Kick-off memo: small brushless motor

A brand that sells gimbal and small-robot parts online wants an enclosed brushless DC motor. Its customers build camera gimbals and light robot joints. In this trade, motors come back with torn leads, grit in the windings or a mounting screw driven into them. Ours should avoid all three.

What it must do:
- Run on 12 V from the customer's three-phase driver, which needs no position sensor, controls the current and gives up to 8 A crest per phase.
- Give 50 mN m continuously at 2,800 rpm, drawing 17 W, in air up to 40 °C, and 150 mN m for a few seconds.
- Turn endlessly, with no rotational play, since a camera shows it. It need not hold with the power off.
- Carry a balanced 0.3 kg, and take 14 N sideways at the load face or 4.8 N along the axis, either way, without rubbing.

What it must fit:
- At most 32 mm across, 46 mm long overall and 100 g.
- Brackets 3 mm thick, with four M3 screws evenly on a 19 mm circle and a 7 mm clear hole in the middle.
- Load plates with four M2.5 screws evenly on a 16 mm circle, a 10 mm centring boss 1.2 mm high, and two opposed 2 mm dowels on the same circle, midway between screws.
- It ships without leads. The customer fits three of 22 AWG, which must leave sideways with the motor flat on its bracket.

Use is dry, indoors or out. It needs no seal, but no vents either. The outside is black. The packed motor must survive a 1 m drop.

We expect 10,000 a year, at a middle price. The maker is a small-motor firm with machining, presswork, moulding, casting, winding, heat treatment and finishing, in house or nearby, and the usual suppliers of electronics, magnets and standard hardware.

---

## What the gimbal asks for

The output is 0.05 N m × 293 rad/s = 14.7 W, so 17 W of input leaves 2.3 W for all losses. The peak of 150 mN m must come from 8 A. The customer's side load is 14 N at the load face, 40 mm above the bracket, besides the payload's weight. With no vents, most of the heat has to leave through the bracket.

## Which part turns

| Choice | Option | At the brief's limits | Verdict |
|---|---|---|---|
| Layout | Outer rotor, direct | Mean air-gap radius 11.65 mm in a 29 mm body; the load bolts to the turning cap | Chosen |
| | Inner rotor, direct | With the same wall, yoke and slot depth in 32 mm, the gap radius is 8.8 mm: a quarter less torque per ampere-turn. Wider slots win some back, but they open inward, out of a flyer's reach, and the load plate needs a flange | Loses |
| | Smaller motor with gears | Gear teeth need backlash | Fails on play |
| Bearings | In a fixed tube through the stator | Stator bore 11.2 mm | Chosen |
| | In a turning hub on a fixed shaft | 9 mm bearing, two 1 mm walls and 0.3 mm clearance need a 13.6 mm bore, taking 1.2 of the 3.85 mm slot depth | Loses |
| Leads | Solder pads in a notch in the base | Nothing stands out | Chosen |
| | Socket on the side | Only 1.5 mm remains outside the body | Loses |

The stator sits on the aluminium base, so its heat has a metal path to the bracket. The price is a turning shell, and the host must keep its cables off it.

## What 8 A gives

Twelve teeth face fourteen poles. Their lowest common multiple, 84, gives many small cogging steps per turn instead of a few strong ones. The magnets are neodymium arcs 16 mm long and 1.5 mm thick, across a 0.3 mm air gap.

Each phase is one 0.5 mm wire with nine turns on each of four teeth. I estimate 19 mN m per ampere of crest current.

- **Peak:** 150 / 19 = 7.9 A cold. Magnets 60 K warmer, at about 0.12% less field per kelvin, need 8.5 A, which the driver cannot give. Eight turns a tooth would need 8.9 A even cold.
- **Speed:** about 5,200 rpm unloaded at 12 V. Eighteen turns would halve that to 2,600, below the rated speed.
- **Copper loss:** 50 / 19 = 2.6 A crest, or about 1.85 A rms. At 0.14 Ω a phase, cold, 3 × 1.85² × 0.14 = 1.4 W. With the winding at 100 °C it is 1.9 W, and with the magnets 60 K warmer too, 2.2 W.

That leaves 0.9 W for iron and friction with a cold winding, and 0.1 W with winding and magnets hot. At 2,800 rpm the iron sees 327 Hz, so the stack is 45 sheets of 0.35 mm electrical steel. Its 23 g, rated 2.7 W/kg at 1.5 T and 50 Hz, would lose 2.7 × 327 / 50 × 0.023 = 0.4 W even if the loss only kept pace with frequency. It grows faster: at the power 1.5, between hysteresis and eddy currents, it would be 2.7 × (327 / 50)^1.5 × 0.023 = 1.0 W. So a hot winding leaves nothing for friction, and the iron's drag of 1.0 / 293 = 3.4 mN m takes 7% more current, which adds 0.3 W in the copper.

The steel sleeve closes the magnetic circuit with a 1.15 mm wall. A magnet field of 1.3 × 1.5 / 1.85 = 1.05 T, over half a magnet's width, gives 1.05 × 2.2 / 1.15 = 2.0 T. That is saturation, so some field leaks out. Another 0.5 mm of wall, with base and cap kept flush, would add about 10 g and bring the motor to 105 g, over the mass limit. The leak stays open: a field calculation must show what torque it costs.

## Keeping 0.3 mm of air

Two 4 × 9 × 4 mm bearings sit 24.9 mm apart between centres. The 14 N acts 13 mm beyond the upper one, which carries 14 × 37.9 / 24.9 = 21 N. The lower one carries 7 N. The 4 mm shaft bends at 14 × 13 = 182 N mm, or 29 MPa. Its slope moves the magnets' far ends by about 0.01 mm.

Motor torque goes from magnets to sleeve to cap to load, and never through the shaft.

Both outer rings are pressed onto shoulders. The tight seats close up the bearings, so they are ordered with clearance MC5. A wave spring between hub and upper inner ring preloads them with about 5 N. A washer and clip at the stub take the reaction.

- **Pull:** goes through the clip and lower bearing to a shoulder, without play.
- **Push:** is held by the spring up to 5 N. Beyond that the spring closes, and at its solid height of 0.39 mm the running gap is still 0.4 − (0.6 − 0.39) = 0.19 mm, less the upper bearing's end play.

## Three leads through a closed base

A ring-shaped board lies under the winding. Its tongue fills the notch, with three tinned pads facing the bracket and 6.2 mm behind it. The board is lowered 0.9 mm off centre past the rim, then slides outward under it. It takes the six winding ends and joins the star point.

The M3 holes are blind. Their drillings stop 0.9 mm short of the board, so a long screw bottoms before it does harm.

## Pieces and how they are made

| Piece | Material | Process and what it asks |
|---|---|---|
| Base, rotor cap | Aluminium 6061-T6 | Turned from bar, milled, black anodised. Die casting would need draft, still need its fits machined, and anodise poorly |
| Rotor sleeve | Structural steel S355 | Turned from tube, electrocoated black |
| Shaft | Stainless steel 420 | Turned, flat milled, hardened, ground |
| Lamination | Electrical steel M270-35A | Stamped; 450,000 a year carry a progressive die |
| Coil | Copper | Flyer-wound from outside; needs a free lane in each slot |
| Terminal board | FR4 | Etched and routed, four layers, with a black solder mask; the tongue's outer edge is lacquered black |
| Thrust washer | Stainless steel 304 | Stamped, tumbled |

Bought: magnets, bearings, wave spring, crescent clip, M2 × 8 set screw, solder, and class F epoxy powder, which is fused 0.15 mm thick onto the stack. The magnets are an SH grade, for the heat of a closed shell.

## Closing it against the magnets

1. Press both bearings into the base and bond the board to its floor.
2. Bond, insulate, wind and varnish the stator. Lower it onto the tube, where a flat guides the six wire ends into their holes, and solder them from above. At peak the glue carries 0.15 N m / 5.56 mm = 27 N over some 530 mm².
3. Press the shaft into the cap, lock the set screw on its flat, press on the sleeve and bond the magnets between the cap's teeth. Balance the rotor by drilling, and lacquer the bare hole black.
4. Stand the rotor shaft up with the spring on it, and lower the stator over it in a press, because the magnets pull hard. A 4.4 mm bore leads the shaft from one bearing to the other.
5. Fit washer and clip while the press holds the spring down.

For service, the clip comes off and a puller parts the halves. The winding is bonded and is not repaired.

## Check against the brief

| Target | Verdict |
|---|---|
| 32 mm across, 46 mm long | Met: 29 and 41.3 mm with the stub |
| 100 g | Met by estimate: the pieces' volumes add up to about 95 g; to be weighed |
| 50 mN m at 2,800 rpm, 12 V | Speed met by calculation; temperature in 40 °C air to be tested |
| 17 W | Missed by calculation, to be confirmed by test: with the winding at 100 °C and warm magnets, iron and friction may take only 0.1 W, and the iron alone takes more. Will the buyer allow 19 W, which leaves 2.1 W for iron, friction and the extra current they take? |
| 150 mN m within 8 A | Missed by calculation with warm magnets: 8.5 A, on an estimated constant, to be tested. Ten turns a tooth would need 7.7 A, but in thinner wire, whose loss must be worked out |
| Endless turning, no rotational play | Met: no stops and no gears |
| 0.3 kg, 14 N sideways | Met by calculation: 21 N on the upper bearing, or 28 N with the payload's weight 20 mm beyond the face, against a static rating of some 200 N; bending and bearing play take about 0.04 mm of the 0.3 mm air gap |
| 4.8 N along the axis | Pull met, through the clip. Push not shown: with the cap up, the weight of rotor and payload adds 3.4 N to it; the spring then shuts, with an estimated 0.1 mm of running gap left, and a bearing may be 0.12 mm narrow. The gap must grow, by what a tolerance sum asks |
| Bracket and load plate | Met: circles and dowels as asked, a 6 mm washer in the 7 mm hole, a register 1.5 mm deep for the boss; M3 screws may enter 3 to 4.5 mm |
| Leads leave sideways | Met: the pads span 8 mm of the notch's 10 mm, 6.2 mm above the bracket |
| No vents | Met; the 0.4 mm running gap and the notch stay open to fine dust |
| No torn leads, grit or driven-in screws | Screws met, by blind holes. Leads not shown: only solder holds them, so the notch needs an anchor. Grit missed: grains under 0.4 mm pass the running gap, which needs an overlapping lip |
| Black outside | Met for base, sleeve, cap and board. Black lacquer covers the balancing hole, which is drilled after anodising and would show bare metal, and the board's edge, which would show green in the notch. Missed at the shaft's stub, washer and clip, which stay bright in the bracket's hole; may they, like the bearing behind them? |
| 1 m packed drop | To be tested |
| 10,000 a year | Met by the choice of processes |
| Middle price | Not costed; to be worked out before release |

The low resistance is a trade-off too. At standstill 12 V would drive 12 / 0.28 = 43 A, so the motor must never run from a driver that does not control current.

Still open, as the model below has 17 W and bright steel at the stub:

- Input power: holds up release until the buyer answers.
- Bright steel at the stub: holds it up too, until the buyer has answered.
- Peak current, running gap, lip and lead anchor: the changes are not in the model yet, and release waits for them.
- Torque lost to the sleeve's leak, and price: to be worked out before release.

design.py (build123d, millimetres) builds the pieces and their assembly, and ends with product, the parts list, where each made piece names the folder of its shop programs. Its other words: bodies: what moves as one, the first standing still; joins: how the copies of a body hold; joints: a tree, each at 0 in the pose drawn; flexible: thin and springy; springs: their two ends; cables: drawn only; order: each copy with the way it comes from, and how far; show: about six seconds of the product at work; stands: false if it is held, hung or bolted down; mounted: what a wall, door or bench holds; part_of: the larger machine; in_place: wound, tied or threaded where it sits; yearly: how many are made in a year; spec: the ratings, loads, sizes and flows of such a product; drives: what moves each axis; tools: tool points with their payload.

FILE: design.py
"""Enclosed outer-rotor brushless motor, 29 x 40, 12 V: twelve teeth, fourteen poles, direct drive.

Pieces are drawn with the motor's axis along z and the lead notch toward +x; heights count from the mounting face.
"""
from math import cos, radians, sin, sqrt, tan

from build123d import *


# Outside
BODY_D = 29
BODY_L = 40
END_CHAMFER = 1.8
BASE_H = 10.8
RUNNING_GAP = 0.4
SLEEVE_L = 19.6
SLEEVE_Z = BASE_H + RUNNING_GAP
SEAM_Z = SLEEVE_Z + SLEEVE_L
CAP_H = BODY_L - SEAM_Z
EDGE = 0.1
LEAD_IN = 0.3
SEAT_LEAD = 0.2  # width of a bearing seat's lead-in
GLUE = 0.04  # bond line in the stack's bore
NOTCH_TURN = 65

# Ball bearings 684ZZ, ISO 15
BEARING_BORE, BEARING_D, BEARING_W = 4, 9, 4
BEARING_CLEARANCE = "MC5"  # wider than normal, since the pressed seats close the outer rings
INNER_RING_D, RING_EDGE = 5.6, 0.15
SHIELD_D, SHIELD_SINK = 7.8, 0.3
SHIELD_RIB_DS, SHIELD_RIB_H = (7.2, 6.4), 0.15  # the step pressed into each shield
SEAT_D = BEARING_D - 0.01  # 9 N7: both outer rings are pressed onto shoulders
BEARING_SINK = 0.1  # under the mounting face, so that the host's plate never bears on the ring
SHOULDER_D, SHOULDER_L = 6.5, 0.5  # clear of the inner rings
GUIDE_D = 4.4  # leads the shaft from one bearing to the other while the magnets pull

# Preload: a light wave spring between the hub and the upper inner ring gives 5 N once it has taken up the bearings' play. A pull on the rotor goes
# from the retaining ring to the lower shoulder without play; a harder push shuts the spring before the running gap closes
SPRING_D, SPRING_BORE = 5.6, 4.4  # the catalogue size for a 6 bore and a 4 shaft
SPRING_FREE, SPRING_FITTED = 1.5, 0.6

# Base
FLOOR_H = 6.2  # the board is bonded to it all over, up to both sides of the notch; its tongue passes 0.2 under the rim
RIM_BORE = 27.4
FOOT_D = 12.2  # centres the board and carries the stack
STATOR_BORE = 11.2
TUBE_D = STATOR_BORE - 2 * GLUE
TUBE_H = 29
TUBE_FLAT = 5.3  # clocks the stack
RELIEF_W, RELIEF_D = 0.5, 10.5  # lets the stack sit on its shoulder
JOINT_POCKET_R, JOINT_POCKET_W, JOINT_POCKET_DEPTH = 11.75, 2.5, 0.6  # room under the winding's solder joints
MOUNT_THREAD, MOUNT_CIRCLE, MOUNT_HOLES = 3, 19, 4  # 4 x M3 on a 19 circle, as on model motors; the host's plate needs a hole of 7 for the stub
MOUNT_PITCH, MOUNT_TURN = 0.5, 45
MOUNT_DEPTH, MOUNT_DRILL, MOUNT_DRILL_DEPTH = 4.5, 2.5, 5.3  # blind, so that no screw can reach the board
NOTCH_W, NOTCH_H, NOTCH_R = 10, 8, 2.5
NOTCH_X = 7

# Stator
TEETH = 12
STATOR_D = 23
SHEET, SHEETS = 0.35, 45
STACK_L = SHEET * SHEETS
STACK_Z = 12.5
YOKE_R = 6.9
TOOTH_W = 2.2
SHOE_X = 10.75  # underside of the pole shoes
SLOT_MOUTH = 1.4
SLOT_R = 0.25
COAT = 0.15  # slot insulation
COAT_BORE, COAT_D = FOOT_D + 0.2, STATOR_D - 0.2  # bore and pole faces stay bare

# Winding: AabBCcaABbcC, star. Each phase is one wire, which a flyer winds from outside round four teeth, 9 turns on each
PHASES = 3
PHASE_TEETH = ((0, 1), (1, -1), (6, -1), (7, 1))  # each tooth and the sense of its turns
PHASE_TURN = 60  # first tooth of the first phase, from the notch
WIRE_D = 0.5
WIRE_PITCH = 0.53  # over the enamel
LAYER_PITCH = WIRE_PITCH * sqrt(3) / 2  # the second layer lies in the grooves of the first
LAYER_TURNS = (6, 3)  # wherever the wire has to pass the neighbouring coil, the lane is wider than the wire
LAST_TURN_X = SHOE_X - COAT - WIRE_PITCH / 2
FIRST_LAYER_Y = TOOTH_W / 2 + COAT + WIRE_PITCH / 2
LEAD_R = 0.75  # bends between the coils and at the ends
END_TURN_RISE = 1.4  # how much further down the second layer's legs run, per mm that it stands off the first, where its turns cross the first one's
LEAD_DROP = 3.4  # start and finish run out to the board's edge this far under the stack, past the end turns
LINK_DROP = 4  # the wire runs from coil to coil beneath them
CROSSOVER_R, CROSSOVER_CORNER = 6.5, (7.7, 119)  # round the foot to the far pair: its bend, and the bend's corner as radius and angle
JOINT_R = 11.5  # the ends enter the board here, where a soldering tip reaches them between stack and rim
START_TURN, FINISH_TURN = 4.5, 235.5  # from the first tooth
TAIL_L = 0.2  # under the board

# Terminal board: a ring with a tongue that fills the notch. It is lowered off centre past the rim, and then slid home under it
BOARD_T = 1.6
BOARD_PLAY = 0.1
TONGUE_D, TONGUE_W = BODY_D - 2 * BOARD_PLAY, NOTCH_W - 2 * BOARD_PLAY
BOARD_SLIDE = 0.9
BOARD_D = RIM_BORE - 2 * (BOARD_SLIDE + BOARD_PLAY)
BOARD_BORE = FOOT_D + 2 * BOARD_PLAY
BOARD_CORNER = 0.5
WIRE_HOLE = 0.9  # plated; wide, so that all six ends find their holes as the stator comes down
PAD_R, PAD_STEP = 12, 14  # radius of the pads' middles, and degrees between them
PAD_L, PAD_W = 2.8, 2.2
BEAD_H = 1.5

# Rotor
POLES = 14
AIR_GAP = 0.3
MAGNET_W, MAGNET_T, MAGNET_L = 4.4, 1.5, 16
MAGNET_R = STATOR_D / 2 + AIR_GAP
MAGNET_Z = STACK_Z - 0.1  # centred on the stack
MAGNET_GLUE = 0.05
MAGNET_EDGE = 0.2
SLEEVE_BORE = 2 * (MAGNET_R + MAGNET_T + MAGNET_GLUE)
SPIGOT_D = SLEEVE_BORE + 0.05  # press fit
SPIGOT_L = SEAM_Z - MAGNET_Z - MAGNET_L
SPACER_H = 5  # teeth that space the magnets and keep their free ends within 0.3
SPACER_D = SLEEVE_BORE - 0.2  # the teeth lead the sleeve onto the spigot
POCKET_W = MAGNET_W + 0.1
RECESS_D, RECESS_H = 24, 1.8  # room for the end turns
HUB_D = 7
HUB_Z = TUBE_H + SPRING_FITTED
HUB_BORE = 4  # reamed H7
HUB_DEPTH = 7.75
HUB_PILOT_D, HUB_PILOT_L = 3.8, 0.5  # left under the reamer
LOAD_THREAD, LOAD_CIRCLE, LOAD_HOLES, LOAD_DEPTH = 2.5, 16, 4, 4
LOAD_PITCH, LOAD_DRILL, LOAD_DRILL_DEPTH = 0.45, 2.05, 5.4
REGISTER_D, REGISTER_DEPTH = 10, 1.5  # 10 H7, centres the load
DOWEL_D, DOWEL_DEPTH, DOWEL_HOLES, DOWEL_TURN = 2, 3, 2, 90  # 2 H7 on the threads' circle, clock the load; opposite each other for balance
DOWEL_DRILL, DOWEL_DRILL_DEPTH = 1.85, 3.5
RADIAL_Z = SEAM_Z + CAP_H / 2
RADIAL_D = 2.1
SET_THREAD, SET_PITCH, SET_L = 2, 0.4, 8  # ISO 4026 M2 x 8, whose weight makes up for its hole
SET_KEY, SET_SOCKET, SET_POINT = 0.9, 1.7, 0.25
SET_THREAD_R = 6.5  # the thread starts here
BALANCE_TURN = 50  # from the set screw
BALANCE_DEPTH = 1.5  # each rotor is drilled where and as deep as its own unbalance asks, and the bare hole lacquered black
ROTOR_TURN = 75  # the set screw, from the notch

# Shaft and what holds it
STUB = 1.3
SHAFT_D = BEARING_BORE - 0.005  # 4 g5, slides in the inner rings
SHAFT_PRESS_D = HUB_BORE + 0.02
SHAFT_PRESS_Z = HUB_Z + 0.5  # clear of the inner ring
SHAFT_END_Z = HUB_Z + HUB_DEPTH
SHAFT_CHAMFER = 0.3  # finds the lower bearing from the guide
SHAFT_TAPER_L = 1  # lead-in of the press fit
FLAT_X, FLAT_L = 1.6, 3  # under the set screw
WASHER_D, WASHER_BORE, WASHER_T = 6, 4.1, 0.3
CLIP_D, CLIP_T = 5.4, 0.4  # crescent ring for a 4 mm shaft
CLIP_MOUTH, CLIP_TAPER, CLIP_HORN_X = 3.2, 0.2, 1.1
CLIP_TURN = 60  # its mouth, from the set screw
GROOVE_D, GROOVE_W = 3.4, 0.5
WASHER_Z = BEARING_SINK - WASHER_T
GROOVE_Z = WASHER_Z - CLIP_T

ON_FLOOR = (Align.CENTER, Align.CENTER, Align.MIN)


def polar(r, angle, z=0.0):
    return Vector(r, 0, z).rotate(Axis.Z, angle)


PHASE_TURNS = [PHASE_TURN + k * 360 / PHASES for k in range(PHASES)]
STARTS, FINISHES = ([polar(JOINT_R, turn + angle) for turn in PHASE_TURNS] for angle in (START_TURN, FINISH_TURN))
JOINT_POCKETS = [(polar(JOINT_POCKET_R, turn + START_TURN), polar(JOINT_POCKET_R, turn + 360 / PHASES + FINISH_TURN))
                 for turn in PHASE_TURNS]  # each phase starts beside the finish of the next


def base_profile():
    """Half section of the base as (radius, height), from the lower bearing's seat outward and round."""
    rim, seat, tube, shoulder, guide = BODY_D / 2, SEAT_D / 2, TUBE_D / 2, SHOULDER_D / 2, GUIDE_D / 2
    lower, upper = BEARING_SINK + BEARING_W, TUBE_H - BEARING_W
    return [
        (seat + SEAT_LEAD, 0), (rim - END_CHAMFER, 0), (rim, END_CHAMFER), (rim, BASE_H - EDGE), (rim - EDGE, BASE_H),
        (RIM_BORE / 2 + LEAD_IN, BASE_H), (RIM_BORE / 2, BASE_H - LEAD_IN), (RIM_BORE / 2, FLOOR_H),
        (FOOT_D / 2, FLOOR_H), (FOOT_D / 2, STACK_Z - SEAT_LEAD), (FOOT_D / 2 - SEAT_LEAD, STACK_Z), (RELIEF_D / 2, STACK_Z), (RELIEF_D / 2, STACK_Z + RELIEF_W),
        (tube, STACK_Z + RELIEF_W), (tube, TUBE_H - LEAD_IN), (tube - LEAD_IN, TUBE_H),
        (seat + SEAT_LEAD, TUBE_H), (seat, TUBE_H - LEAD_IN), (seat, upper), (shoulder, upper), (shoulder, upper - SHOULDER_L), (guide, upper - SHOULDER_L),
        (guide, lower + SHOULDER_L), (shoulder, lower + SHOULDER_L), (shoulder, lower), (seat, lower), (seat, LEAD_IN),
    ]


def make_base():
    with BuildPart() as base:
        with BuildSketch(Plane.XZ):
            Polygon(*base_profile(), align=None)
        revolve(axis=Axis.Z)
        # Lead notch
        with BuildSketch():
            with Locations((NOTCH_X, 0)):
                RectangleRounded(BODY_D, NOTCH_W, NOTCH_R, align=(Align.MIN, Align.CENTER))
        extrude(amount=NOTCH_H, mode=Mode.SUBTRACT)
        # Mounting threads
        with PolarLocations(MOUNT_CIRCLE / 2, MOUNT_HOLES, MOUNT_TURN):
            Cylinder(MOUNT_THREAD / 2, MOUNT_DEPTH, align=ON_FLOOR, mode=Mode.SUBTRACT)
            Cylinder(MOUNT_DRILL / 2, MOUNT_DRILL_DEPTH, align=ON_FLOOR, mode=Mode.SUBTRACT)
        # Flat along the tube and its foot
        with BuildSketch(Plane.XY.offset(FLOOR_H)):
            with Locations((TUBE_FLAT, 0)):
                Rectangle(FOOT_D / 2 - TUBE_FLAT, FOOT_D, align=(Align.MIN, Align.CENTER))
        extrude(amount=TUBE_H, mode=Mode.SUBTRACT)
        # Pockets under the solder joints
        with BuildSketch(Plane.XY.offset(FLOOR_H)):
            for start, finish in JOINT_POCKETS:
                SlotCenterPoint((start + finish) / 2, finish, JOINT_POCKET_W)
        extrude(amount=-JOINT_POCKET_DEPTH, mode=Mode.SUBTRACT)
    return base.part


def slot_outline(grow=0.0):
    """Corners of one winding slot that opens toward +x; grow moves the iron's walls into it."""
    half = radians(180 / TEETH)
    flank, shoe, mouth, root = TOOTH_W / 2 + grow, SHOE_X - grow, SLOT_MOUTH / 2 - grow, YOKE_R + grow
    side = [
        (root, root * tan(half) - flank / cos(half)),
        (shoe * cos(half) + flank * sin(half), shoe * sin(half) - flank * cos(half)),
        ((shoe - mouth * sin(half)) / cos(half), mouth),
        (STATOR_D / 2 + SLOT_R, mouth),
    ]
    return [(x, -y) for x, y in side] + side[::-1]


def slot_sketch(grow=0.0):
    with BuildSketch() as slot:
        Polygon(*slot_outline(grow), align=None)
        fillet(slot.vertices(), SLOT_R - grow)
    return slot.sketch


def make_lamination():
    slot = slot_sketch()
    with BuildPart() as lamination:
        with BuildSketch():
            Circle(STATOR_D / 2)
            Circle(STATOR_BORE / 2, mode=Mode.SUBTRACT)
            # Flat in the bore
            with Locations((TUBE_FLAT + GLUE, 0)):
                Rectangle(YOKE_R - TUBE_FLAT, STATOR_BORE / 2, align=(Align.MIN, Align.CENTER))
            with PolarLocations(0, TEETH, 180 / TEETH):
                add(slot, mode=Mode.SUBTRACT)
        extrude(amount=SHEET)
    return lamination.part


def make_slot_insulation():
    """Epoxy powder fused over the slots and both ends of the stack."""
    bare, coated = slot_sketch(), slot_sketch(COAT)
    with BuildPart() as coat:
        with BuildSketch(Plane.XY.offset(-COAT)):
            Circle(COAT_D / 2)
            Circle(COAT_BORE / 2, mode=Mode.SUBTRACT)
            with PolarLocations(0, TEETH, 180 / TEETH):
                add(coated, mode=Mode.SUBTRACT)
        extrude(amount=STACK_L + 2 * COAT)
        with BuildSketch():
            Circle(STATOR_D / 2)
            with PolarLocations(0, TEETH, 180 / TEETH):
                add(bare, mode=Mode.SUBTRACT)
        extrude(amount=STACK_L, mode=Mode.SUBTRACT)
    return coat.part


def coil_turns():
    """(x, y) of each turn beside its tooth: the first layer runs out from the yoke, the second back."""
    turns = []
    for layer, count in enumerate(LAYER_TURNS):
        steps = [k + 0.5 for k in range(count)] if layer % 2 else range(count)[::-1]
        turns += [(LAST_TURN_X - step * WIRE_PITCH, FIRST_LAYER_Y + layer * LAYER_PITCH) for step in steps]
    return turns


def tooth_path(sense):
    """Centre line of the turns on one tooth, from the top of the first leg to the top of the last; z = 0 is the stack's underside."""
    high, turns = STACK_L + COAT, [(x, sense * y) for x, y in coil_turns()]
    with BuildLine() as path:
        for (x, y), (x_next, y_next) in zip(turns, turns[1:]):
            # The wire steps on at the board's end, where each layer stands off the last
            cross = -COAT - END_TURN_RISE * (abs(y + 3 * y_next) / 4 - FIRST_LAYER_Y)
            TangentArc((x, y, high), (x, -y, high), tangent=(0, 0, 1))
            Line((x, -y, high), (x, -y, cross))
            TangentArc((x, -y, cross), (x_next, y_next, cross), tangent=(0, 0, -1))
            Line((x_next, y_next, cross), (x_next, y_next, high))
        TangentArc((x_next, y_next, high), (x_next, -y_next, high), tangent=(0, 0, 1))
    return path.wire()


def coil_path():
    """Centre line of one phase, from its start under the board round its four teeth to its finish."""
    high, tail = STACK_L + COAT, FLOOR_H - TAIL_L - STACK_Z
    (x_first, y_first), *_, (x_last, y_last) = coil_turns()
    wound = {sense: tooth_path(sense) for sense in (1, -1)}
    levels = [-LEAD_DROP, *[-LINK_DROP] * (len(PHASE_TEETH) - 1), -LEAD_DROP]
    corners = [polar(JOINT_R, START_TURN, z) for z in (tail, -LEAD_DROP)]
    with BuildLine() as path:
        for (tooth, sense), comes, leaves in zip(PHASE_TEETH, levels, levels[1:]):
            angle, radii = tooth * 360 / TEETH, [LEAD_R, LEAD_R]
            if tooth == TEETH // 2:
                corners.append(polar(*CROSSOVER_CORNER, comes))
                radii.insert(1, CROSSOVER_R)
            FilletPolyline(*corners, *[Vector(x_first, sense * y_first, z).rotate(Axis.Z, angle) for z in (comes, high)], radius=radii)
            add(wound[sense].rotate(Axis.Z, angle))
            corners = [Vector(x_last, -sense * y_last, z).rotate(Axis.Z, angle) for z in (high, leaves)]
        FilletPolyline(*corners, *[polar(JOINT_R, FINISH_TURN, z) for z in (-LEAD_DROP, tail)], radius=LEAD_R)
    return path.wire()


def make_coil():
    """The winding of one phase."""
    path = coil_path()
    with BuildPart() as coil:
        with BuildSketch(Plane(path @ 0, z_dir=path % 0)):
            Ellipse(WIRE_D / 2, WIRE_D / 2)
        sweep(path=path)
    return coil.part


def board_outline():
    flat = TUBE_FLAT + BOARD_PLAY + BOARD_SLIDE
    with BuildSketch() as outline:
        # Tongue, which turns the pads into the notch
        Circle(TONGUE_D / 2)
        Rectangle(TONGUE_D, TONGUE_W, align=(Align.MIN, Align.CENTER), mode=Mode.INTERSECT)
        # Ring
        Circle(BOARD_D / 2)
        # Bore, drawn out toward the tongue; its far end stops on the foot
        with Locations((BOARD_SLIDE / 2, 0)):
            SlotCenterToCenter(BOARD_SLIDE, BOARD_BORE, mode=Mode.SUBTRACT)
        with Locations((flat, 0)):
            Rectangle(BOARD_BORE / 2 - TUBE_FLAT, BOARD_BORE, align=(Align.MIN, Align.CENTER))
        fillet(outline.vertices().filter_by_position(Axis.X, flat - EDGE, TONGUE_D / 2), BOARD_CORNER)
    return outline.sketch


def make_terminal_board():
    outline = board_outline()
    with BuildPart() as board:
        extrude(outline, amount=BOARD_T)
        # Holes for the winding's six ends
        with Locations(*STARTS, *FINISHES):
            Hole(WIRE_HOLE / 2)
    return board.part


def make_solder_bead():
    """The solder on one phase pad, ready for the user's lead."""
    with BuildPart() as bead:
        with BuildSketch():
            SlotOverall(PAD_L, PAD_W)
        extrude(amount=-BEAD_H)
        fillet(bead.faces().sort_by(Axis.Z)[0].edges(), PAD_W / 2 - EDGE)
    return bead.part


def make_rotor_sleeve():
    with BuildPart() as sleeve:
        Cylinder(BODY_D / 2, SLEEVE_L, align=ON_FLOOR)
        chamfer(sleeve.edges().filter_by(GeomType.CIRCLE), EDGE)
        Cylinder(SLEEVE_BORE / 2, SLEEVE_L, align=ON_FLOOR, mode=Mode.SUBTRACT)
        chamfer(sleeve.edges().filter_by(GeomType.CIRCLE).group_by(SortBy.RADIUS)[0], LEAD_IN)
    return sleeve.part


def cap_profile():
    """Half section of the cap as (radius, height over the seam), from the middle of its register outward and round."""
    rim, spigot, spacer, register, tip = BODY_D / 2, SPIGOT_D / 2, SPACER_D / 2, REGISTER_D / 2, -SPIGOT_L - SPACER_H
    nose = HUB_Z - SEAM_Z
    bottom = nose + HUB_DEPTH
    return [
        (0, CAP_H - REGISTER_DEPTH), (register, CAP_H - REGISTER_DEPTH), (register, CAP_H - LEAD_IN), (register + LEAD_IN, CAP_H),
        (rim - END_CHAMFER, CAP_H), (rim, CAP_H - END_CHAMFER), (rim, 0), (spigot, 0), (spigot, -SPIGOT_L), (spacer, -SPIGOT_L - 2 * LEAD_IN),
        (spacer, tip + LEAD_IN), (spacer - LEAD_IN, tip), (RECESS_D / 2, tip), (RECESS_D / 2, RECESS_H),
        (HUB_D / 2, RECESS_H), (HUB_D / 2, nose), (HUB_BORE / 2 + LEAD_IN, nose), (HUB_BORE / 2, nose + LEAD_IN),
        (HUB_BORE / 2, bottom - HUB_PILOT_L), (HUB_PILOT_D / 2, bottom - HUB_PILOT_L), (HUB_PILOT_D / 2, bottom), (0, bottom),
    ]


def make_rotor_cap():
    side = [(POCKET_W / 2, -SPIGOT_L), (POCKET_W / 2, LEAD_IN - SPIGOT_L - SPACER_H), (POCKET_W / 2 + LEAD_IN, -SPIGOT_L - SPACER_H)]
    with BuildPart() as cap:
        with BuildSketch(Plane.XZ):
            Polygon(*cap_profile(), align=None)
        revolve(axis=Axis.Z)
        # Pockets for the magnets, with lead-ins
        with BuildSketch(*[Plane.YZ.rotated((0, 0, k * 360 / POLES)).offset(RECESS_D / 2) for k in range(POLES)]):
            Polygon(*[(-y, z) for y, z in side], *side[::-1], align=None)
        extrude(amount=MAGNET_T, both=True, mode=Mode.SUBTRACT)
        # Threads for the load
        with Locations((0, 0, CAP_H)), PolarLocations(LOAD_CIRCLE / 2, LOAD_HOLES, MOUNT_TURN):
            Hole(LOAD_THREAD / 2, LOAD_DEPTH)
            Hole(LOAD_DRILL / 2, LOAD_DRILL_DEPTH)
        # Dowel holes for the load
        with Locations((0, 0, CAP_H)), PolarLocations(LOAD_CIRCLE / 2, DOWEL_HOLES, DOWEL_TURN):
            CounterSinkHole(DOWEL_D / 2, DOWEL_D / 2 + LEAD_IN, DOWEL_DEPTH, 90)
            Hole(DOWEL_DRILL / 2, DOWEL_DRILL_DEPTH)
        # Set screw's thread, and the way to it
        radial = Plane.YZ.shift_origin((0, 0, RADIAL_Z - SEAM_Z))
        with Locations(radial):
            Cylinder(SET_THREAD / 2, SET_THREAD_R, align=ON_FLOOR, mode=Mode.SUBTRACT)
        with Locations(radial.offset(SET_THREAD_R)):
            Cylinder(RADIAL_D / 2, BODY_D / 2, align=ON_FLOOR, mode=Mode.SUBTRACT)
        # Balancing hole
        with Locations(Rot(0, 0, BALANCE_TURN) * radial.offset(BODY_D / 2 - BALANCE_DEPTH).location):
            Cylinder(RADIAL_D / 2, BODY_D / 2, align=ON_FLOOR, mode=Mode.SUBTRACT)
    return cap.part


def make_magnet():
    with BuildPart() as magnet:
        with BuildSketch():
            Circle(MAGNET_R + MAGNET_T)
            Circle(MAGNET_R, mode=Mode.SUBTRACT)
            Rectangle(BODY_D, MAGNET_W, align=(Align.MIN, Align.CENTER), mode=Mode.INTERSECT)
        extrude(amount=MAGNET_L)
        chamfer(magnet.edges(), MAGNET_EDGE)
    return magnet.part


def make_shaft():
    journal, press, groove = SHAFT_D / 2, SHAFT_PRESS_D / 2, GROOVE_D / 2
    with BuildPart() as shaft:
        with BuildSketch(Plane.XZ):
            Polygon(
                (0, -STUB), (journal - SHAFT_CHAMFER, -STUB), (journal, SHAFT_CHAMFER - STUB),
                (journal, GROOVE_Z), (groove, GROOVE_Z), (groove, GROOVE_Z + GROOVE_W), (journal, GROOVE_Z + GROOVE_W),
                (journal, SHAFT_PRESS_Z), (press, SHAFT_PRESS_Z), (press, SHAFT_END_Z - SHAFT_TAPER_L), (press - LEAD_IN, SHAFT_END_Z), (0, SHAFT_END_Z),
                align=None,
            )
        revolve(axis=Axis.Z)
        # Flat for the set screw
        with Locations((FLAT_X, 0, RADIAL_Z)):
            Box(SHAFT_D, SHAFT_D, FLAT_L, align=(Align.MIN, Align.CENTER, Align.CENTER), mode=Mode.SUBTRACT)
    return shaft.part


def make_set_screw():
    with BuildPart() as screw:
        Cylinder(SET_THREAD / 2, SET_L, align=(Align.CENTER, Align.CENTER, Align.MAX))
        chamfer(screw.edges().sort_by(Axis.Z)[0], SET_POINT)
        with BuildSketch():
            RegularPolygon(SET_KEY / 2, 6, major_radius=False)
        extrude(amount=-SET_SOCKET, mode=Mode.SUBTRACT)
    return screw.part


def make_bearing_outer_ring():
    """Outer ring with both shields."""
    with BuildPart() as ring:
        Cylinder(BEARING_D / 2, BEARING_W, align=ON_FLOOR)
        chamfer(ring.edges().filter_by(GeomType.CIRCLE), RING_EDGE)
        with Locations((0, 0, 0), (0, 0, BEARING_W)):
            Cylinder(SHIELD_D / 2, 2 * SHIELD_SINK, mode=Mode.SUBTRACT)
        with BuildSketch(Plane.XY.offset(SHIELD_SINK - SHIELD_RIB_H)):
            Circle(SHIELD_RIB_DS[0] / 2)
            Circle(SHIELD_RIB_DS[1] / 2, mode=Mode.SUBTRACT)
        extrude(amount=BEARING_W - 2 * (SHIELD_SINK - SHIELD_RIB_H))
        Cylinder(INNER_RING_D / 2 + EDGE / 2, BEARING_W, align=ON_FLOOR, mode=Mode.SUBTRACT)
    return ring.part


def make_bearing_inner_ring():
    with BuildPart() as ring:
        with BuildSketch():
            Circle(INNER_RING_D / 2)
            Circle(BEARING_BORE / 2, mode=Mode.SUBTRACT)
        extrude(amount=BEARING_W)
    return ring.part


def make_thrust_washer():
    with BuildPart() as washer:
        with BuildSketch():
            Circle(WASHER_D / 2)
            Circle(WASHER_BORE / 2, mode=Mode.SUBTRACT)
        extrude(amount=WASHER_T)
    return washer.part


def make_retaining_ring():
    with BuildPart() as ring:
        with BuildSketch():
            with Locations((-CLIP_TAPER, 0)):
                Circle(CLIP_D / 2 - CLIP_TAPER)
            Circle(GROOVE_D / 2, mode=Mode.SUBTRACT)
            Rectangle(CLIP_D, CLIP_MOUTH, align=(Align.MIN, Align.CENTER), mode=Mode.SUBTRACT)
            with Locations((CLIP_HORN_X, 0)):
                Rectangle(CLIP_D, CLIP_D, align=(Align.MIN, Align.CENTER), mode=Mode.SUBTRACT)
        extrude(amount=CLIP_T)
    return ring.part


def make_preload_spring():
    """The room that the fitted wave spring takes."""
    with BuildPart() as spring:
        with BuildSketch():
            Circle(SPRING_D / 2)
            Circle(SPRING_BORE / 2, mode=Mode.SUBTRACT)
        extrude(amount=SPRING_FITTED)
    return spring.part


MOTOR = Pos(0, 0, BODY_D / 2) * Rot(-90, 0, 0) * Rot(0, 0, NOTCH_TURN - 90)
ROTOR = MOTOR * Rot(0, 0, ROTOR_TURN)
CLIP = ROTOR * Rot(0, 0, CLIP_TURN)
POLE_PLACES = [ROTOR * Rot(0, 0, k * 360 / POLES) * Pos(0, 0, MAGNET_Z) for k in range(POLES)]
BEARING_ZS = (BEARING_SINK, TUBE_H - BEARING_W)
PAD_TURNS = [(k - (PHASES - 1) / 2) * PAD_STEP for k in range(PHASES)]

if __name__ == "__main__":
    lamination, coil, magnet, bead = make_lamination(), make_coil(), make_magnet(), make_solder_bead()
    outer_ring, inner_ring = make_bearing_outer_ring(), make_bearing_inner_ring()
    assembly = Compound(children=[
        MOTOR * make_base(),  # Base-1
        *[MOTOR * Pos(0, 0, z) * outer_ring for z in BEARING_ZS],  # Bearing outer ring
        *[ROTOR * Pos(0, 0, z) * inner_ring for z in BEARING_ZS],  # Bearing inner ring
        ROTOR * Pos(0, 0, TUBE_H) * make_preload_spring(),  # Preload spring-1
        MOTOR * Pos(0, 0, FLOOR_H) * make_terminal_board(),  # Terminal board-1
        *[MOTOR * Rot(0, 0, turn) * Pos(PAD_R, 0, FLOOR_H) * bead for turn in PAD_TURNS],  # Solder bead
        *[MOTOR * Pos(0, 0, STACK_Z + k * SHEET) * lamination for k in range(SHEETS)],  # Lamination
        MOTOR * Pos(0, 0, STACK_Z) * make_slot_insulation(),  # Slot insulation-1
        *[MOTOR * Rot(0, 0, turn) * Pos(0, 0, STACK_Z) * coil for turn in PHASE_TURNS],  # Coil
        ROTOR * Pos(0, 0, SEAM_Z) * make_rotor_cap(),  # Rotor cap-1
        ROTOR * Pos(0, 0, SLEEVE_Z) * make_rotor_sleeve(),  # Rotor sleeve-1
        *[place * magnet for place in POLE_PLACES[::2]],  # North magnet
        *[place * magnet for place in POLE_PLACES[1::2]],  # South magnet
        ROTOR * make_shaft(),  # Shaft-1
        ROTOR * Pos(FLAT_X + SET_L, 0, RADIAL_Z) * Rot(0, 90, 0) * make_set_screw(),  # Set screw-1
        ROTOR * Pos(0, 0, WASHER_Z) * make_thrust_washer(),  # Thrust washer-1
        CLIP * Pos(0, 0, GROOVE_Z) * make_retaining_ring(),  # Retaining ring-1
    ])


def point(x, y, z, frame=MOTOR):
    return [round(v, 4) for v in (frame * Pos(x, y, z)).position]


def way(x, y, z, frame=MOTOR):
    return [round(a - b, 4) for a, b in zip(point(x, y, z, frame), point(0, 0, 0, frame))]


def copies(name, count):
    return [f"{name}-{k + 1}" for k in range(count)]


LAMINATIONS, COILS, BEADS = copies("Lamination", SHEETS), copies("Coil", PHASES), copies("Solder bead", PHASES)
MAGNETS = copies("North magnet", POLES // 2) + copies("South magnet", POLES // 2)
BEARING = {"bought": f"ball bearing 684ZZ {BEARING_BORE} x {BEARING_D} x {BEARING_W}, radial clearance {BEARING_CLEARANCE}", "material": "bearing steel 100Cr6", "finish": "stainless steel"}
CAP_SIDE, FACE_SIDE = way(0, 0, 1), way(0, 0, -1)
RATED_NM, PEAK_NM, RATED_RPM = 0.05, 0.15, 2800

product = {
    "name": "Outer-rotor brushless motor 29 x 40, 12 V",
    "yearly": 10000,
    "pieces": {
        "Base": {"folder": "base", "material": "aluminium 6061-T6", "finish": "black anodised",
                 "threads": [{"male": False, "d": MOUNT_THREAD, "pitch": MOUNT_PITCH, "from": [p.position.X, p.position.Y, 0], "to": [p.position.X, p.position.Y, MOUNT_DEPTH]}
                             for p in PolarLocations(MOUNT_CIRCLE / 2, MOUNT_HOLES, MOUNT_TURN)]},
        "Rotor cap": {"folder": "rotor_cap", "material": "aluminium 6061-T6", "finish": "black anodised"},
        "Rotor sleeve": {"folder": "rotor_sleeve", "material": "structural steel S355", "finish": "black paint"},  # electrocoated
        "Shaft": {"folder": "shaft", "material": "stainless steel 420", "finish": "stainless steel"},
        "Lamination": {"folder": "lamination", "material": "electrical steel M270-35A", "finish": "steel"},
        "Coil": {"folder": "coil", "material": "copper", "finish": "copper", "flexible": True},
        "Terminal board": {"folder": "terminal_board", "material": "FR4", "finish": "black plastic"},  # black solder mask, and black lacquer on the tongue's outer edge
        "Thrust washer": {"folder": "thrust_washer", "material": "stainless steel 304", "finish": "stainless steel"},
        "Slot insulation": {"bought": "epoxy resin for slot insulation, class F, fused on 0.15 thick", "material": "resin", "finish": "#4f8a4a plastic", "grams": 0.6},  # bought as powder, and takes its shape on the stack
        "Solder bead": {"bought": "solder SAC305", "material": "tin", "finish": "chrome", "grams": 0.04},
        "North magnet": {"bought": "arc magnet NdFeB N42SH 16 x 4.4 x 1.5, north inside", "material": "neodymium", "finish": "nickel", "grams": 0.8},
        "South magnet": {"bought": "arc magnet NdFeB N42SH 16 x 4.4 x 1.5, south inside", "material": "neodymium", "finish": "nickel", "grams": 0.8},
        "Bearing outer ring": BEARING,
        "Bearing inner ring": BEARING,
        "Preload spring": {"bought": f"crest-to-crest wave spring for a 6 bore and a 4 shaft, light series, 3 turns of 0.13, free length {SPRING_FREE}, 6 N at 0.6",
                           "material": "stainless spring steel 301", "finish": "stainless steel", "grams": 0.04},
        "Set screw": {"bought": "ISO4026 M2x8", "finish": "blackened steel"},
        "Retaining ring": {"bought": "crescent retaining ring (C-clip) 5.4 x 0.4 for a 4 mm shaft, groove 3.4", "material": "stainless spring steel 301", "finish": "stainless steel", "flexible": True, "grams": 0.03},
    },
    "bodies": {
        "stator": ["Base-1"],
        "rotor": ["Rotor cap-1", "Rotor sleeve-1", *MAGNETS, "Shaft-1", "Set screw-1", *copies("Bearing inner ring", 2), "Preload spring-1", "Thrust washer-1", "Retaining ring-1"],
    },
    "joins": [
        *[[ring, "Base-1", "press"] for ring in copies("Bearing outer ring", 2)],  # a bearing's light fit; the preload keeps each ring on its shoulder
        ["Terminal board-1", "Base-1", "glue"],  # its whole underside on the floor, where it has no copper
        *[[bead, "Terminal board-1", "solder"] for bead in BEADS],
        *[[sheet, next_sheet, "glue"] for sheet, next_sheet in zip(LAMINATIONS, LAMINATIONS[1:])],  # the strip's bonding varnish, baked
        *[[sheet, "Base-1", "glue"] for sheet in LAMINATIONS],
        *[["Slot insulation-1", sheet, "glue"] for sheet in (LAMINATIONS[0], LAMINATIONS[-1])],
        *[[coil, "Slot insulation-1", "glue"] for coil in COILS],  # the impregnating varnish
        *[[coil, "Terminal board-1", "solder"] for coil in COILS],  # both ends, in plated holes
        ["Shaft-1", "Rotor cap-1", "press"],
        ["Set screw-1", "Rotor cap-1", "glue"],  # thread locker
        ["Rotor sleeve-1", "Rotor cap-1", "press"],  # and bonded with the magnets, which key it to the cap's pockets
        *[[magnet, "Rotor sleeve-1", "glue"] for magnet in MAGNETS],
        ["Retaining ring-1", "Shaft-1", "snap"],
    ],
    "joints": [{"name": "spin", "type": "hinge", "on": "stator", "moves": "rotor", "at": point(0, 0, BEARING_W / 2), "axis": CAP_SIDE}],
    "drives": [{"joint": "spin", "by": ["Coil-1", "North magnet-1"], "rated": RATED_NM, "peak": PEAK_NM, "speed": RATED_RPM * 6, "brake": False}],
    "springs": [{"copy": "Preload spring-1", "from": ["rotor", point(0, 0, TUBE_H)], "to": ["rotor", point(0, 0, HUB_Z)]}],
    "tools": [{"on": "Rotor cap-1", "at": point(0, 0, BODY_L), "payload_kg": 0.3}],
    # The host's three leads, 22 AWG, are soldered to the pads in the notch; the board takes each to the start of its winding, and joins the finishes as the star.
    # The motor is sold without leads and has no brake or sensor; current limit, fuse and stop are the driver's.
    "cables": [],
    "order": [
        {"put": ["Base-1"]},
        {"put": ["Bearing outer ring-1", "Bearing inner ring-1"], "from": FACE_SIDE, "travel": 2 * BEARING_W},
        {"put": ["Bearing outer ring-2", "Bearing inner ring-2"], "from": CAP_SIDE, "travel": 2 * BEARING_W},
        {"group": "tinned board", "steps": [
            {"put": ["Terminal board-1"]},
            {"put": BEADS, "from": FACE_SIDE, "travel": 5},  # melted onto the pads
        ]},
        {"put": ["@tinned board"], "path": [way(-BOARD_SLIDE, 0, 0), way(0, 0, TUBE_H)]},  # down onto its glue, then sideways until its bore meets the foot
        {"group": "wound stator", "steps": [
            {"put": LAMINATIONS[:1]},
            *[{"put": [sheet], "from": CAP_SIDE, "travel": 5} for sheet in LAMINATIONS[1:]],
            {"put": ["Slot insulation-1"], "in_place": "poured"},  # sprayed on as powder and fused
            *[{"put": [coil], "in_place": "wound"} for coil in COILS],  # the ends are then stripped, tinned, formed and clipped in a nest
        ]},
        {"put": ["@wound stator"], "from": CAP_SIDE, "travel": TUBE_H},  # the tube's flat leads the six ends into their holes; they are soldered from above, before the rotor goes on
        {"group": "rotor", "steps": [
            {"put": ["Rotor cap-1"]},
            {"put": ["Shaft-1"], "from": FACE_SIDE, "travel": 2 * HUB_DEPTH},
            {"put": ["Set screw-1"], "from": way(1, 0, 0, ROTOR), "travel": BODY_D / 2},
            {"put": ["Rotor sleeve-1"], "from": FACE_SIDE, "travel": BODY_L},
            # Each magnet goes down clear of the wall and is laid out onto its glue; a comb holds the free ends until that has set
            *[{"put": [magnet], "path": [way(-LEAD_IN, 0, 0, place), way(0, 0, -BODY_L)]} for magnet, place in zip(MAGNETS, POLE_PLACES[::2] + POLE_PLACES[1::2])],
            {"put": ["Preload spring-1"], "from": FACE_SIDE, "travel": BODY_L},
        ]},
        {"put": ["@rotor"], "from": CAP_SIDE, "travel": BODY_L},  # it stands shaft up in a nest, and a press lowers the stator over it and holds it on the spring
        {"put": ["Thrust washer-1"], "from": FACE_SIDE, "travel": 5},
        {"put": ["Retaining ring-1"], "from": way(-1, 0, 0, CLIP), "travel": 2 * CLIP_D},
    ],
    "show": [
        {"move": {"spin": -150}, "seconds": 1.2},
        {"move": {"spin": -90}, "seconds": 0.8},
        {"move": {"spin": -180}, "seconds": 1},
        {"move": {"spin": 1080}, "seconds": 3, "steady": True},
    ],
    "stands": False,
    "mounted": ["Base-1"],
    "part_of": "camera gimbal or light robot joint",
    "spec": {
        "size": [BODY_D, BODY_L + STUB, BODY_D],
        "grams": 95,
        "volts": 12,
        "watts": 17,
        "mates": [["Base-1", f"PCD {MOUNT_CIRCLE}"], ["Rotor cap-1", f"PCD {LOAD_CIRCLE}"]],
        "loads": [{"joint": "spin", "newton_metres": PEAK_NM}, {"on": "Rotor cap-1", "newtons": 14, "way": [0, 0, -1], "at": point(0, 0, BODY_L)},
                  *[{"on": "Rotor cap-1", "newtons": 4.8, "way": side, "at": point(0, 0, BODY_L)} for side in (CAP_SIDE, FACE_SIDE)]],
    },
}
